Electricians, telephone fitters and cable-television installers cut soft cable to length all day. General-purpose pliers crush the end, which then will not enter a lug or connector. They need a hand-held cable cutter that leaves the end nearly round and can be carried in a tool pouch.

It must cut stranded copper, stranded aluminium and coaxial cable. It is not meant for steel wire or live conductors, and the handles need give no electrical insulation. The user holds the cable in one hand and squeezes with the other, often in work gloves. The tool lives outdoors and in damp vans, gets dropped, and is oiled now and then. Users expect to sharpen it and to take up wear themselves with common hand tools.

| Need | Target or limit |
|---|---|
| Yearly volume | 20,000 cutters |
| Largest conductor | 25 mm² stranded copper |
| Largest cable outside diameter | 12 mm |
| Handle opening that admits it | 50° at most |
| Squeeze for the largest conductor | 350 N at most |
| Full squeeze of a strong hand without lasting bend | 500 N |
| Finest strand cut cleanly | 0.2 mm |
| Overall length | 240 mm at most |
| Mass | 300 g at most |
| Span across the closed handles | 50 mm at most |
| Finger gap between the closed handles | 12 mm at least |
| Taking up wear | by the user, with common hand tools |

## Design

**What 25 mm² asks of the hand**

I start with the cut. Soft copper shears at roughly 150 MPa, so parting 25 mm² all at once takes 25 × 150 = 3.75 kN. Blades that close at an angle take the strands a few at a time, and I estimate half of that, 1.9 kN. This is the least certain number in the design.

At 350 N of squeeze I need a lever ratio of 1,900 / 350 = 5.4. A 12 mm cable pushed deep into the jaws sits about 19 mm from the pivot. With the middle of the hand 120 mm out, the ratio is 120 / 19 = 6.3 and the squeeze is 300 N. A ratchet or a compound linkage would lower that, but it adds pivots, a pawl and springs to a tool with a 300 g limit, and the plain lever already reaches the ratio. So I choose two levers crossing on one pivot.

The length limit would allow handles 30 mm longer. They would cut the squeeze further but also spread the hand. With the jaws open for a 12 mm cable, the handle centre lines are already about 113 mm apart at the hand, and 30 mm further out they would be more than 130 mm apart. I stop at 210 mm overall.

**Keeping the cable in the jaws**

Straight edges open at 41° push a cable outward unless friction exceeds tan 20.5° = 0.37, which an oily jacket will not give. I therefore shape each edge as a long arc that ends in a 2 mm hollow and a short 70° heel near the pivot. The heel keeps the cable off the joint. Towards the nose the edge hooks inward by 13°, which takes 26° off the angle between the blades there. A cable that slides out to there meets edges 15° apart or less, and friction of tan 7.5° = 0.13 is enough to hold it.

The bevel is on the outer face only, so the flat inner faces can slide on each other. The main bevel rises 3.8 mm over 7.5 mm, which makes 27°. A facet 1.2 mm high at 55° forms the edge itself, because a 27° edge would chip sooner. On the heel the bevel narrows to 3 mm.

Hooked tips meet before the rest of the edges, about 11° before the stop. If they met square they would catch, so each inner face has a 10° lead-in at the tip, 1.2 mm wide at the nose and running out over 8.5 mm. At the stop the edges overlap by at least 1 mm, which parts the last strands and leaves metal for sharpening.

**One lever, used twice**

Two flat levers would leave the handles in different planes. The squeeze would then twist the joint, and stops on the handles would pass each other instead of meeting. I set each shank over by half its 5 mm thickness with two ramps, so both handles lie in one plane. The shape is then such that one lever, turned over, is also the other. A single piece at 40,000 a year justifies forging dies. Bent plate would give the set-over too, but the whole bevel would have to be cut from solid.

The steel is 42CrMo4. The forging has one flat parting through head and shank, 5° of draft, rims rounded to 1.5 mm and the bevel roughly formed, with 0.5 mm of stock on the head's faces. The inner face, edge line, stop face and holes are machined soft. The lever is then hardened, blackened, and ground on the head's faces, bevel, edge and bore. Behind the flat inner face a cove of 10 mm radius dips 0.25 mm, so the wheel runs out in air.

That cove is also the thinnest part of the neck, 4.75 by 12.5 mm. With 500 N acting 140 mm from the pivot, the moment there is 500 × 122 = 61 N·m. On a section modulus of 4.75 × 12.5² / 6 = 124 mm³ that gives 490 MPa, or about 540 MPa once the rounded rims and draft are taken off. The inside corner behind the boss concentrates this to perhaps 960 MPa, an estimate still to be tested. The usual quenched and tempered condition yields at about 900 MPa, so I harden the whole lever to 53 HRC, where the steel yields at about 1,550 MPa. The edge then stays hard through every sharpening. The price is a handle that bends less before it breaks. Drops on concrete have to be tried, and the handles tempered softer behind the neck if they crack.

Making the levers 6 mm thick would add a fifth to their 218 g and bring the tool to about 300 g, with nothing left in hand. I keep 5 mm.

A lug on the inner side of each shank ends the stroke, 29 mm from the pivot. A full squeeze with no cable loads it with 500 × 140 / 29 = 2.4 kN, about 120 MPa on the milled face.

**A joint the user can reset**

A rivet would be slim, but wear could not be taken up. I use a bought 5/16-24 UNF grade 8 cap screw with an all-metal lock nut, both for a half-inch spanner. Ten degrees of nut is 1.058 × 10 / 360 = 0.03 mm, which is all the play I allow. Two hardened washers under the nut slip on each other, so the moving lever does not turn it.

The screw is ordered with a short thread. Full thread starts 11.9 mm below the head and the levers end at 10.0 mm, so both turn on plain shank. Each bore is 8 mm, 0.06 mm over the bolt, with a 0.6 mm countersink to clear the fillet under the head. At full squeeze the pivot carries 500 × 140 / 19 + 500 = 4.2 kN. That is 85 MPa of shear in the bolt and 4,200 / (7.94 × 4.4) = 120 MPa in each bore.

**Grips and assembly**

The grips are soft PVC moulded over the primed tangs and through three 2.5 mm holes. A slip-on sleeve could creep off under a pulling hand. The holes lie on the tang's centre line, where bending stress is lowest.

Each lever gets its grip first. The rear lever is laid inner face up and oiled, and the front lever is crossed over it. The bolt goes through both, and the washers and nut follow from behind. The nut is run down until it seats, then eased until the levers just swing. A test cut finishes the job.

**Against the brief**

- **Volume, 20,000:** the processes suit it; not costed.
- **12 mm cable within 50°:** met, at about 41°. A small hand may have to start such a cut nearer the collar of the grip, or with both hands, yet one must hold the cable. Gloved users have to try it; if they cannot reach, the hollow must move up to 3 mm out, which narrows the opening.
- **25 mm² at 350 N:** missed on an oily cable, which can slide out to 25–28 mm, where the same cut needs 400 to 440 N. With the cable seated I expect 300 N, still to be tested. The hook must start nearer the pivot, to hold the cable within 350 × 120 / 1,900 = 22 mm. That leaves nothing in hand, so the 1.9 kN has to be measured before the new edge line is worked out and tried on oily cable.
- **500 N without lasting bend:** met by estimate, with 540 MPa in the neck and perhaps 960 MPa at the corner behind the boss against 1,550 MPa; the corner is to be tested.
- **0.2 mm strands:** missed in the last 8.5 mm at the nose, where the lead-ins leave a gap. Behind them it is to be tested, since a hard cut may pry the noses about 0.15 mm apart. Each lever needs a short blunt nose ahead of its edge to carry the lead-in, so that the whole edge shears; its length has to be worked out and tried, and comes out of the 30 mm in hand on overall length.
- **Length:** met, 210 mm with the grips' end nubs.
- **Mass:** met, about 250 g, of which 22 g is bolt, washers and nut.
- **Closed span:** met, 49 mm at the widest part of the handles and 48 mm at the grips' ends. I keep the handles nearly straight for this: a bow 2 mm deeper on each would make 49 + 2 × 2 = 53 mm. Each handle may stray outward by 0.4 mm at most, which the drawing must state.
- **Finger gap:** met, 14.6 mm between the grips at the narrowest.
- **Taking up wear:** met, with two half-inch spanners.
- **Sharpening:** by the user with a small round oilstone, as a file hardly bites at 53 HRC. The overlap allows under 0.5 mm off each edge.
- **Nearly round ends:** not shown. Cut copper, aluminium and coaxial cable must enter their lugs and connectors, or the arc and bevel have to change.

Two weak spots remain. Opening ends at 107°, when each blade's back runs onto the other lever's ramp. That is a wedge and no square stop: I estimate that 50 N on the handles there pries the levers apart with about 0.85 kN. Each lever needs a square stop face instead. The ground faces are bare steel, so rust protection depends on the user's oil. They need a damp trial with little oil, and plating, baked against hydrogen embrittlement, if they rust.

The model that follows still has the present hook, nose and opening stop. All three shape the forging, so the dies are not to be released until they are changed and levers cut from solid have passed the tests named above.

design.py (build123d, millimetres) builds the pieces and their assembly, and ends with product, the parts list, where each made piece names the folder of its shop programs. Its other words: bodies: what moves as one, the first standing still; joins: how the copies of a body hold; joints: a tree, each at 0 in the pose drawn; holds_by: the pair that keeps a setting, or hand, or load; stops: copies that meet at the end of a range; order: each copy with the way it comes from, and how far; show: about six seconds of the product at work; stands: false if it is held, hung or bolted down; yearly: how many are made in a year; spec: the ratings, loads, sizes and flows of such a product.

FILE: design.py
"""Hand cable cutter: two forged shear levers on a hexagon bolt, with red vinyl grips."""
from functools import cache
from math import cos, radians, sin, sqrt, tan

from build123d import *


# Lever: both are alike, and one is turned over. The pivot is the origin, the inner face is z = 0, the nose points to -x.
STEEL = "alloy steel 42CrMo4"
THICK = 5
STOCK = 0.5  # on the coined faces and bevel of the head
WEB = 2.7  # the forged bevel ends blunt, this thick
PARTING_Z = (THICK / 2 - STOCK) / 2  # one plane through both head and shank
DRAFT = 5  # both ways from the parting
RIM_R = 1.5
NOSE_X, BACK_Y, BOSS_Y, NOTCH_Y, WINDOW_Y = -46.5, 16.5, 15.7, -3, -2
RAMP_X, RAMP_RUN, RAMP_R = 20.5, 6, 3  # ramp behind the outer face
INNER_RAMP_X = 19.5
LAP_X, COVE_R, COVE_DEPTH = 16, 10, 0.25  # the flat inner face ends at a shallow cove, which sweeps up the inner ramp
COVE_X = LAP_X + sqrt(COVE_R ** 2 - (COVE_R - COVE_DEPTH) ** 2)
LUG_FROM, LUG_TO = 26.5, 32
LUG_STOCK = 0.5  # milled off the stop lug
SHANK_W = 13
TANG_END = 160  # inside the grip

# The handle's centre line, and the forged outline clockwise from the nose: x, y, corner radius
HANDLE = [(22.5, -8, 50), (61.5, -17, 150), (133, -15.5, 110), (TANG_END, -16, 6)]
BACK = [(NOSE_X, 6.5, 5), (-27, BACK_Y, 75), (-5.5, BACK_Y, 3), (-3.5, BOSS_Y, 3)]
BOSS = [(1, BOSS_Y, 15), (11, 12.5, 10), (14, WINDOW_Y, 3), (25, WINDOW_Y, 1.5)]
LUG = [(LUG_FROM, LUG_STOCK, 2.5), (LUG_TO, LUG_STOCK, 2.5), (35.5, -4.5, 6)]
SHANK = [(x, y + side * SHANK_W / 2, r) for side, line in ((1, HANDLE[1:]), (-1, HANDLE[::-1])) for x, y, r in line]
CHIN = [(-3, SHANK[-1][1], 14), (-7.5, NOTCH_Y, 1.5)]
EDGE_STOCK = [(-30, NOTCH_Y, 40), (NOSE_X, -7.5, 2.5)]  # milled off the cutting edge

# Cutting edge: a hooked tip, a long arc, a tight hollow and a short heel
OVERLAP = 1  # least overlap of the two edges at the stop
KNEE_X, HOOK_ANGLE, ARC_R = -29, 13, 70
HOLLOW_X, HEEL_ANGLE, HOLLOW_R = -13.5, 70, 2
FACET_H, FACET_ANGLE = 1.2, 55  # narrow facet on the edge itself
FACET_W = FACET_H / tan(radians(FACET_ANGLE))
BEVEL_W, HEEL_W, SCOOP_R = 7.5, 3, 10  # main bevel: width on the arc, width on the heel, radius at its top

# Lead-in: a tapering chamfer across the edge, on the inner face at the tip, so that the hooks ride past each other
LEAD_IN_L, LEAD_IN_W, LEAD_IN_ANGLE = 8.5, 1.2, 10
TIP_Y = -OVERLAP / 2 - (KNEE_X - NOSE_X) * tan(radians(HOOK_ANGLE))
LEAD_IN_WAY = (LEAD_IN_L, LEAD_IN_L * tan(radians(HOOK_ANGLE)) - LEAD_IN_W, 0)
LEAD_IN = Plane((NOSE_X, TIP_Y + LEAD_IN_W, 0), x_dir=LEAD_IN_WAY).location * Rot(X=-LEAD_IN_ANGLE)

GRIP_FROM = 43  # along the handle's centre line
COLLAR_WALL, COLLAR_R = 1.2, 0.5
END_WALL = 1.7
NUB_R, NUB_H = 3, 1.4
KEY_D, KEYS_AT = 2.5, (95, 107, 119)  # holes along the tang's centre line, through which the grip is keyed

# Pivot: 5/16-24 UNF thread; head to ASME B18.2.1 and lock nut to ASME B18.16.6, for a 1/2 in spanner
BOLT_D, PITCH, FLATS, HEAD_H = 5 / 16 * IN, IN / 24, IN / 2, 13 / 64 * IN
CROWN_R, CROWN_ANGLE, HEAD_TURN = 6, 30, 30
MARKS, MARK_AT, MARK_L, MARK_W, MARK_H = 6, 4.5, 2.4, 0.7, 0.3  # raised grade 8 ribs on the head
BOLT_L, TIP_CHAMFER = 7 / 8 * IN, 0.6
THREAD_L = 13 / 32 * IN  # the shank is plain through both levers, and the thread runs out in the washers
SEAT_H, NECK_R = 0.4, 0.4  # bearing face and fillet under the head
NUT_H, NUT_CROWN_H, NUT_CROWN_R = 17 / 64 * IN, 1.5, 5  # the squeezed crown grips the thread
WASHER_D, WASHER_BORE, WASHER_H = 11 / 16 * IN, 11 / 32 * IN, IN / 16  # SAE 5/16 in
BORE_D = 8  # ground after hardening; each lever turns on the bolt's plain shank
MOUTH_D = 9.2  # 90 degree countersink that clears the fillet under the head
PLAY = 0.03  # in all, half between the blades and half under the bolt head; set on each tool with the nut

OPENING = 107  # until each blade's back meets the other lever's ramp
CUT_N, CABLE_AT = 1900, 19  # estimated for 25 mm2 stranded copper, pushed deep into the jaws
SQUEEZE_N = 500  # a strong hand's full grip

REAR_Z = BOLT_L - THICK - PLAY
FRONT_Z = REAR_Z + PLAY / 2
NUT_Z = REAR_Z - THICK - 2 * WASHER_H


def rounded(corners, close=False):
    """Straight lines through the corners (x, y, radius), each rounded to its radius."""
    radii = [r for _, _, r in (corners if close else corners[1:-1])]
    return FilletPolyline([(x, y) for x, y, _ in corners], radius=radii, close=close)


def edge_corners(side=0, heel=0, hollow_r=HOLLOW_R, past=1):
    """The cutting edge, set back by side on its arc and by heel on its heel, and drawn on past the blade."""
    hook, turn = radians(HOOK_ANGLE), radians(HEEL_ANGLE)
    y, start_x, end_y = side - OVERLAP / 2, NOSE_X - past, NOTCH_Y - past
    knee_x = KNEE_X - side * tan(hook / 2)
    hollow_x = HOLLOW_X + (heel - side * cos(turn)) / sin(turn)
    return [(start_x, y - (knee_x - start_x) * tan(hook), 0), (knee_x, y, ARC_R + side),
            (hollow_x, y, hollow_r), (hollow_x + (y - end_y) / tan(turn), end_y, 0)]


BEVEL_FOOT = edge_corners(FACET_W, FACET_W, HOLLOW_R + FACET_W)
BEVEL_TOP = edge_corners(FACET_W + BEVEL_W, FACET_W + HEEL_W, SCOOP_R)
SPINE = rounded(HANDLE).wire()


def on_handle(distance):
    """The point that lies this far along the handle's centre line."""
    return SPINE @ (distance / SPINE.length)


def scoop(levels):
    """The room in front of a bevel, lofted through its lines at each height."""
    with BuildPart() as room:
        for z, corners in levels.items():
            with BuildSketch(Plane.XY.offset(z)):
                with BuildLine():
                    rounded(corners)
                    Polyline(corners[-1][:2], (HOLLOW_X, -BACK_Y), (corners[0][0], -BACK_Y), corners[0][:2])
                make_face()
        loft(ruled=True)
    return room.part


@cache
def forging():
    """A lever as forged and coined: drafted and rounded, with its ramps and its bevel, and stock on the head."""
    left, right, top, parting = NOSE_X - 1, TANG_END + 1, THICK + STOCK, Plane.XY.offset(PARTING_Z)
    shift = STOCK * RAMP_RUN / (THICK / 2)
    bevel = split(scoop({FACET_H + STOCK: BEVEL_FOOT, top: BEVEL_TOP}), Plane.XY.offset(WEB - STOCK))
    with BuildPart() as body:
        with BuildSketch(parting):
            with BuildLine():
                rounded(BACK + BOSS + LUG + SHANK + CHIN + EDGE_STOCK, close=True)
            make_face()
        extrude(amount=THICK)
        draft(body.faces().filter_by(Plane.XY, reverse=True), parting, DRAFT)
        mirror(about=parting)
        with BuildSketch(Plane.XZ) as side:  # the ramps set the shank over by half its thickness
            Polygon((left, -STOCK), (INNER_RAMP_X + shift, -STOCK), (INNER_RAMP_X + RAMP_RUN, -THICK / 2), (right, -THICK / 2),
                    (right, THICK / 2), (RAMP_X + RAMP_RUN, THICK / 2), (RAMP_X - shift, top), (left, top), align=None)
            fillet(side.vertices().sort_by(Axis.X)[2:-2], RAMP_R)
        extrude(amount=2 * BACK_Y, both=True, mode=Mode.INTERSECT)
        walls = body.faces().filter_by(lambda face: abs(face.normal_at().Z) < 0.5)
        fillet(walls.edges() & (body.faces() - walls).edges(), RIM_R)
        add(bevel, mode=Mode.SUBTRACT)
    return body.part


@cache
def make_front_lever():
    with BuildPart() as body:
        add(forging())
        split(bisect_by=Plane.XY.offset(THICK), keep=Keep.BOTTOM)  # outer face
        with BuildSketch(Plane.XZ):  # lap: the flat inner face and the cove behind it
            with Locations((COVE_X, 0)):
                Rectangle(COVE_X - NOSE_X + 1, THICK, align=Align.MAX)
            with Locations((COVE_X, COVE_DEPTH - COVE_R)):
                Circle(COVE_R)
        extrude(amount=2 * BACK_Y, both=True, mode=Mode.SUBTRACT)
        with BuildSketch():  # stop face, on the tool's centre line
            with Locations(((LUG_FROM + LUG_TO) / 2, LUG_STOCK)):
                Rectangle(2 * (LUG_TO - LUG_FROM), 2 * LUG_STOCK)
        extrude(amount=THICK, both=True, mode=Mode.SUBTRACT)
        add(scoop({0: edge_corners(), FACET_H: BEVEL_FOOT, THICK: BEVEL_TOP}), mode=Mode.SUBTRACT)  # edge facet and main bevel
        with BuildSketch(LEAD_IN):
            Rectangle(3 * LEAD_IN_L, 3 * LEAD_IN_W)
        extrude(amount=-1, mode=Mode.SUBTRACT)
        with Locations((0, 0, THICK)):
            CounterSinkHole(BORE_D / 2, MOUTH_D / 2, counter_sink_angle=90)
        with Locations([on_handle(at) for at in KEYS_AT]):
            Hole(KEY_D / 2)
    return body.part


def make_rear_lever():  # the same piece, turned over at assembly
    return make_front_lever()


@cache
def grip_outside(steps=24):
    """The grip's skin follows the tang and thickens from the collar to the end."""
    run = SPINE.length - SHANK_W / 2 - GRIP_FROM
    with BuildPart() as skin:
        for k in range(steps + 1):
            wall = END_WALL - (END_WALL - COLLAR_WALL) * (1 - k / steps) ** 3
            at = (GRIP_FROM + run * k / steps) / SPINE.length
            across = Plane(SPINE @ at, x_dir=(0, 0, 1), z_dir=SPINE % at)
            with BuildSketch(across) as section:
                RectangleRounded(THICK + 2 * wall, SHANK_W + 2 * wall, RIM_R + wall)
        loft()
        with BuildSketch(across):  # round end
            add(section.sketch_local)
            split(bisect_by=Plane.ZX)
        revolve(axis=Axis(across.origin, across.x_dir), revolution_arc=180)
        with Locations(across.offset(SHANK_W / 2 + END_WALL + NUB_H - NUB_R)):  # end nub
            Sphere(NUB_R)
        fillet(skin.faces().sort_by(Axis.X)[0].edges(), COLLAR_R)
    return skin.part


def make_grip():
    with BuildPart() as grip:
        add(grip_outside())
        add(make_front_lever(), mode=Mode.SUBTRACT)
    return grip.part


def hexagon(height):
    """A hexagon on z = 0 with its top corners turned off."""
    with BuildPart() as body:
        with BuildSketch():
            RegularPolygon(FLATS / 2, 6, major_radius=False)
        extrude(amount=height)
        with Locations((0, 0, height / 2)):
            Cone(CROWN_R + height / tan(radians(CROWN_ANGLE)), CROWN_R, height, mode=Mode.INTERSECT)
    return body.part


def make_pivot_bolt():
    r = BOLT_D / 2
    with BuildPart() as bolt:
        with Locations((0, 0, SEAT_H)):
            add(hexagon(HEAD_H - SEAT_H))
        with BuildSketch(Plane.XZ) as side:  # bearing face and shank
            Polygon((0, SEAT_H), (0, -BOLT_L), (r, -BOLT_L), (r, 0), (CROWN_R, 0), (CROWN_R, SEAT_H), align=None)
            fillet(side.vertices().sort_by_distance((r, 0))[0], NECK_R)
        revolve(axis=Axis.Z)
        chamfer(bolt.edges().sort_by(Axis.Z)[0], TIP_CHAMFER)
        with BuildSketch(Plane.XY.offset(HEAD_H)):
            with PolarLocations(MARK_AT, MARKS, start_angle=180 / MARKS):
                SlotOverall(MARK_L, MARK_W)
        extrude(amount=MARK_H)
    return bolt.part


def make_washer():  # two slip on each other, so that the lever does not turn the nut
    with BuildPart() as washer:
        with BuildSketch():
            Circle(WASHER_D / 2)
        extrude(amount=WASHER_H)
        Hole(WASHER_BORE / 2)
    return washer.part


def make_lock_nut():  # sets the play of the blades, and keeps it by its own grip on the thread
    flats_h = NUT_H - NUT_CROWN_H
    with BuildPart() as nut:
        with Locations((0, 0, flats_h / 2)):
            add(hexagon(flats_h / 2))
        mirror(about=Plane.XY.offset(flats_h / 2))
        with Locations((0, 0, flats_h + NUT_CROWN_H / 2)):
            Cone(CROWN_R, NUT_CROWN_R, NUT_CROWN_H)
        Hole(BOLT_D / 2)
    return nut.part


if __name__ == "__main__":
    front, rear = Location((0, 0, FRONT_Z)), Location((0, 0, REAR_Z), (180, 0, 0))
    grip, washer = make_grip(), make_washer()
    assembly = Compound(children=[
        rear * make_rear_lever(),  # Rear lever-1
        front * make_front_lever(),  # Front lever-1
        rear * grip,  # Grip-1
        front * grip,  # Grip-2
        Location((0, 0, BOLT_L), (0, 0, HEAD_TURN)) * make_pivot_bolt(),  # Pivot bolt-1
        Location((0, 0, NUT_Z + WASHER_H)) * washer,  # Washer-1
        Location((0, 0, NUT_Z)) * washer,  # Washer-2
        Location((0, 0, NUT_Z), (180, 0, 0)) * make_lock_nut(),  # Lock nut-1
    ])

UNF = {"d": BOLT_D, "pitch": PITCH}
# The shank is black and the head is ground bare
LEVER = {"folder": "lever", "material": STEEL, "finish": "#3e3d3d blackened steel"}
product = {
    "name": "Cable cutter",
    "yearly": 20000,
    "pieces": {
        "Front lever": LEVER,
        "Rear lever": LEVER,
        "Grip": {"folder": "grip", "material": "PVC", "finish": "#a0120e plastic"},  # soft moulding grade, 80 Shore A
        "Pivot bolt": {"bought": "hex cap screw 5/16-24 UNF x 7/8 in, grade 8, short thread", "material": "steel",
                       "finish": "#8e8c88 zinc steel", "grams": 14,
                       "threads": [{"male": True, **UNF, "from": [0, 0, THREAD_L - BOLT_L], "to": [0, 0, -BOLT_L]}]},
        "Washer": {"bought": "hardened flat washer SAE 5/16", "material": "steel", "finish": "zinc steel", "grams": 2},
        "Lock nut": {"bought": "all-metal prevailing-torque lock nut 5/16-24 UNF, grade C", "material": "steel",
                     "finish": "zinc steel", "grams": 4,
                     "threads": [{"male": False, **UNF, "from": [0, 0, 0], "to": [0, 0, NUT_H]}]},
    },
    # The bolt floats in both bores; with its washers and nut it is counted to the rear lever
    "bodies": {"rear": ["Rear lever-1", "Grip-1", "Pivot bolt-1", "Washer-1", "Washer-2", "Lock nut-1"],
               "front": ["Front lever-1", "Grip-2"]},
    "joins": [["Grip-1", "Rear lever-1", "overmould"], ["Grip-2", "Front lever-1", "overmould"]],
    "joints": [{"name": "open", "type": "hinge", "on": "rear", "moves": "front", "at": [0, 0, FRONT_Z], "axis": [0, 0, -1],
                "range": [0, OPENING], "holds_by": "hand"}],
    "stops": [{"joint": "open", "at": 0, "between": ["Front lever-1", "Rear lever-1"]},  # lug on lug
              {"joint": "open", "at": OPENING, "between": ["Front lever-1", "Rear lever-1"]}],  # blade's back on the ramp
    "order": [
        {"put": ["Rear lever-1"]},
        # No grip slides on: each is moulded in place on its tang
        {"put": ["Grip-1"], "from": [1, 0, 0], "travel": 100},
        {"group": "front half", "steps": [{"put": ["Front lever-1"]}, {"put": ["Grip-2"], "from": [1, 0, 0], "travel": 100}]},
        {"put": ["@front half"], "from": [0, 0, 1], "travel": 20},
        {"put": ["Pivot bolt-1"], "from": [0, 0, 1], "travel": 45},
        {"put": ["Washer-1"], "from": [0, 0, -1], "travel": 15},
        {"put": ["Washer-2"], "from": [0, 0, -1], "travel": 15},
        {"put": ["Lock nut-1"], "from": [0, 0, -1], "travel": 15},  # run down until it seats, and eased until the blades just swing
    ],
    "show": [{"move": {"open": 55}, "seconds": 1.3}, {"move": {"open": 0}, "seconds": 1.9},
             {"move": {"open": 30}, "seconds": 1.1}, {"move": {"open": 0}, "seconds": 1.7}],
    "stands": False,
    "spec": {
        "size": [210, None, None],
        "grams": 250,
        # The work is the cable's moment on the blades, which are one with the handles
        "work": [{"drive": "open", "by": "hand", "out": "open", "travel": 45, "newtons": CUT_N * CABLE_AT}],
        "loads": [{"joint": "open", "newtons": SQUEEZE_N}],
    },
}
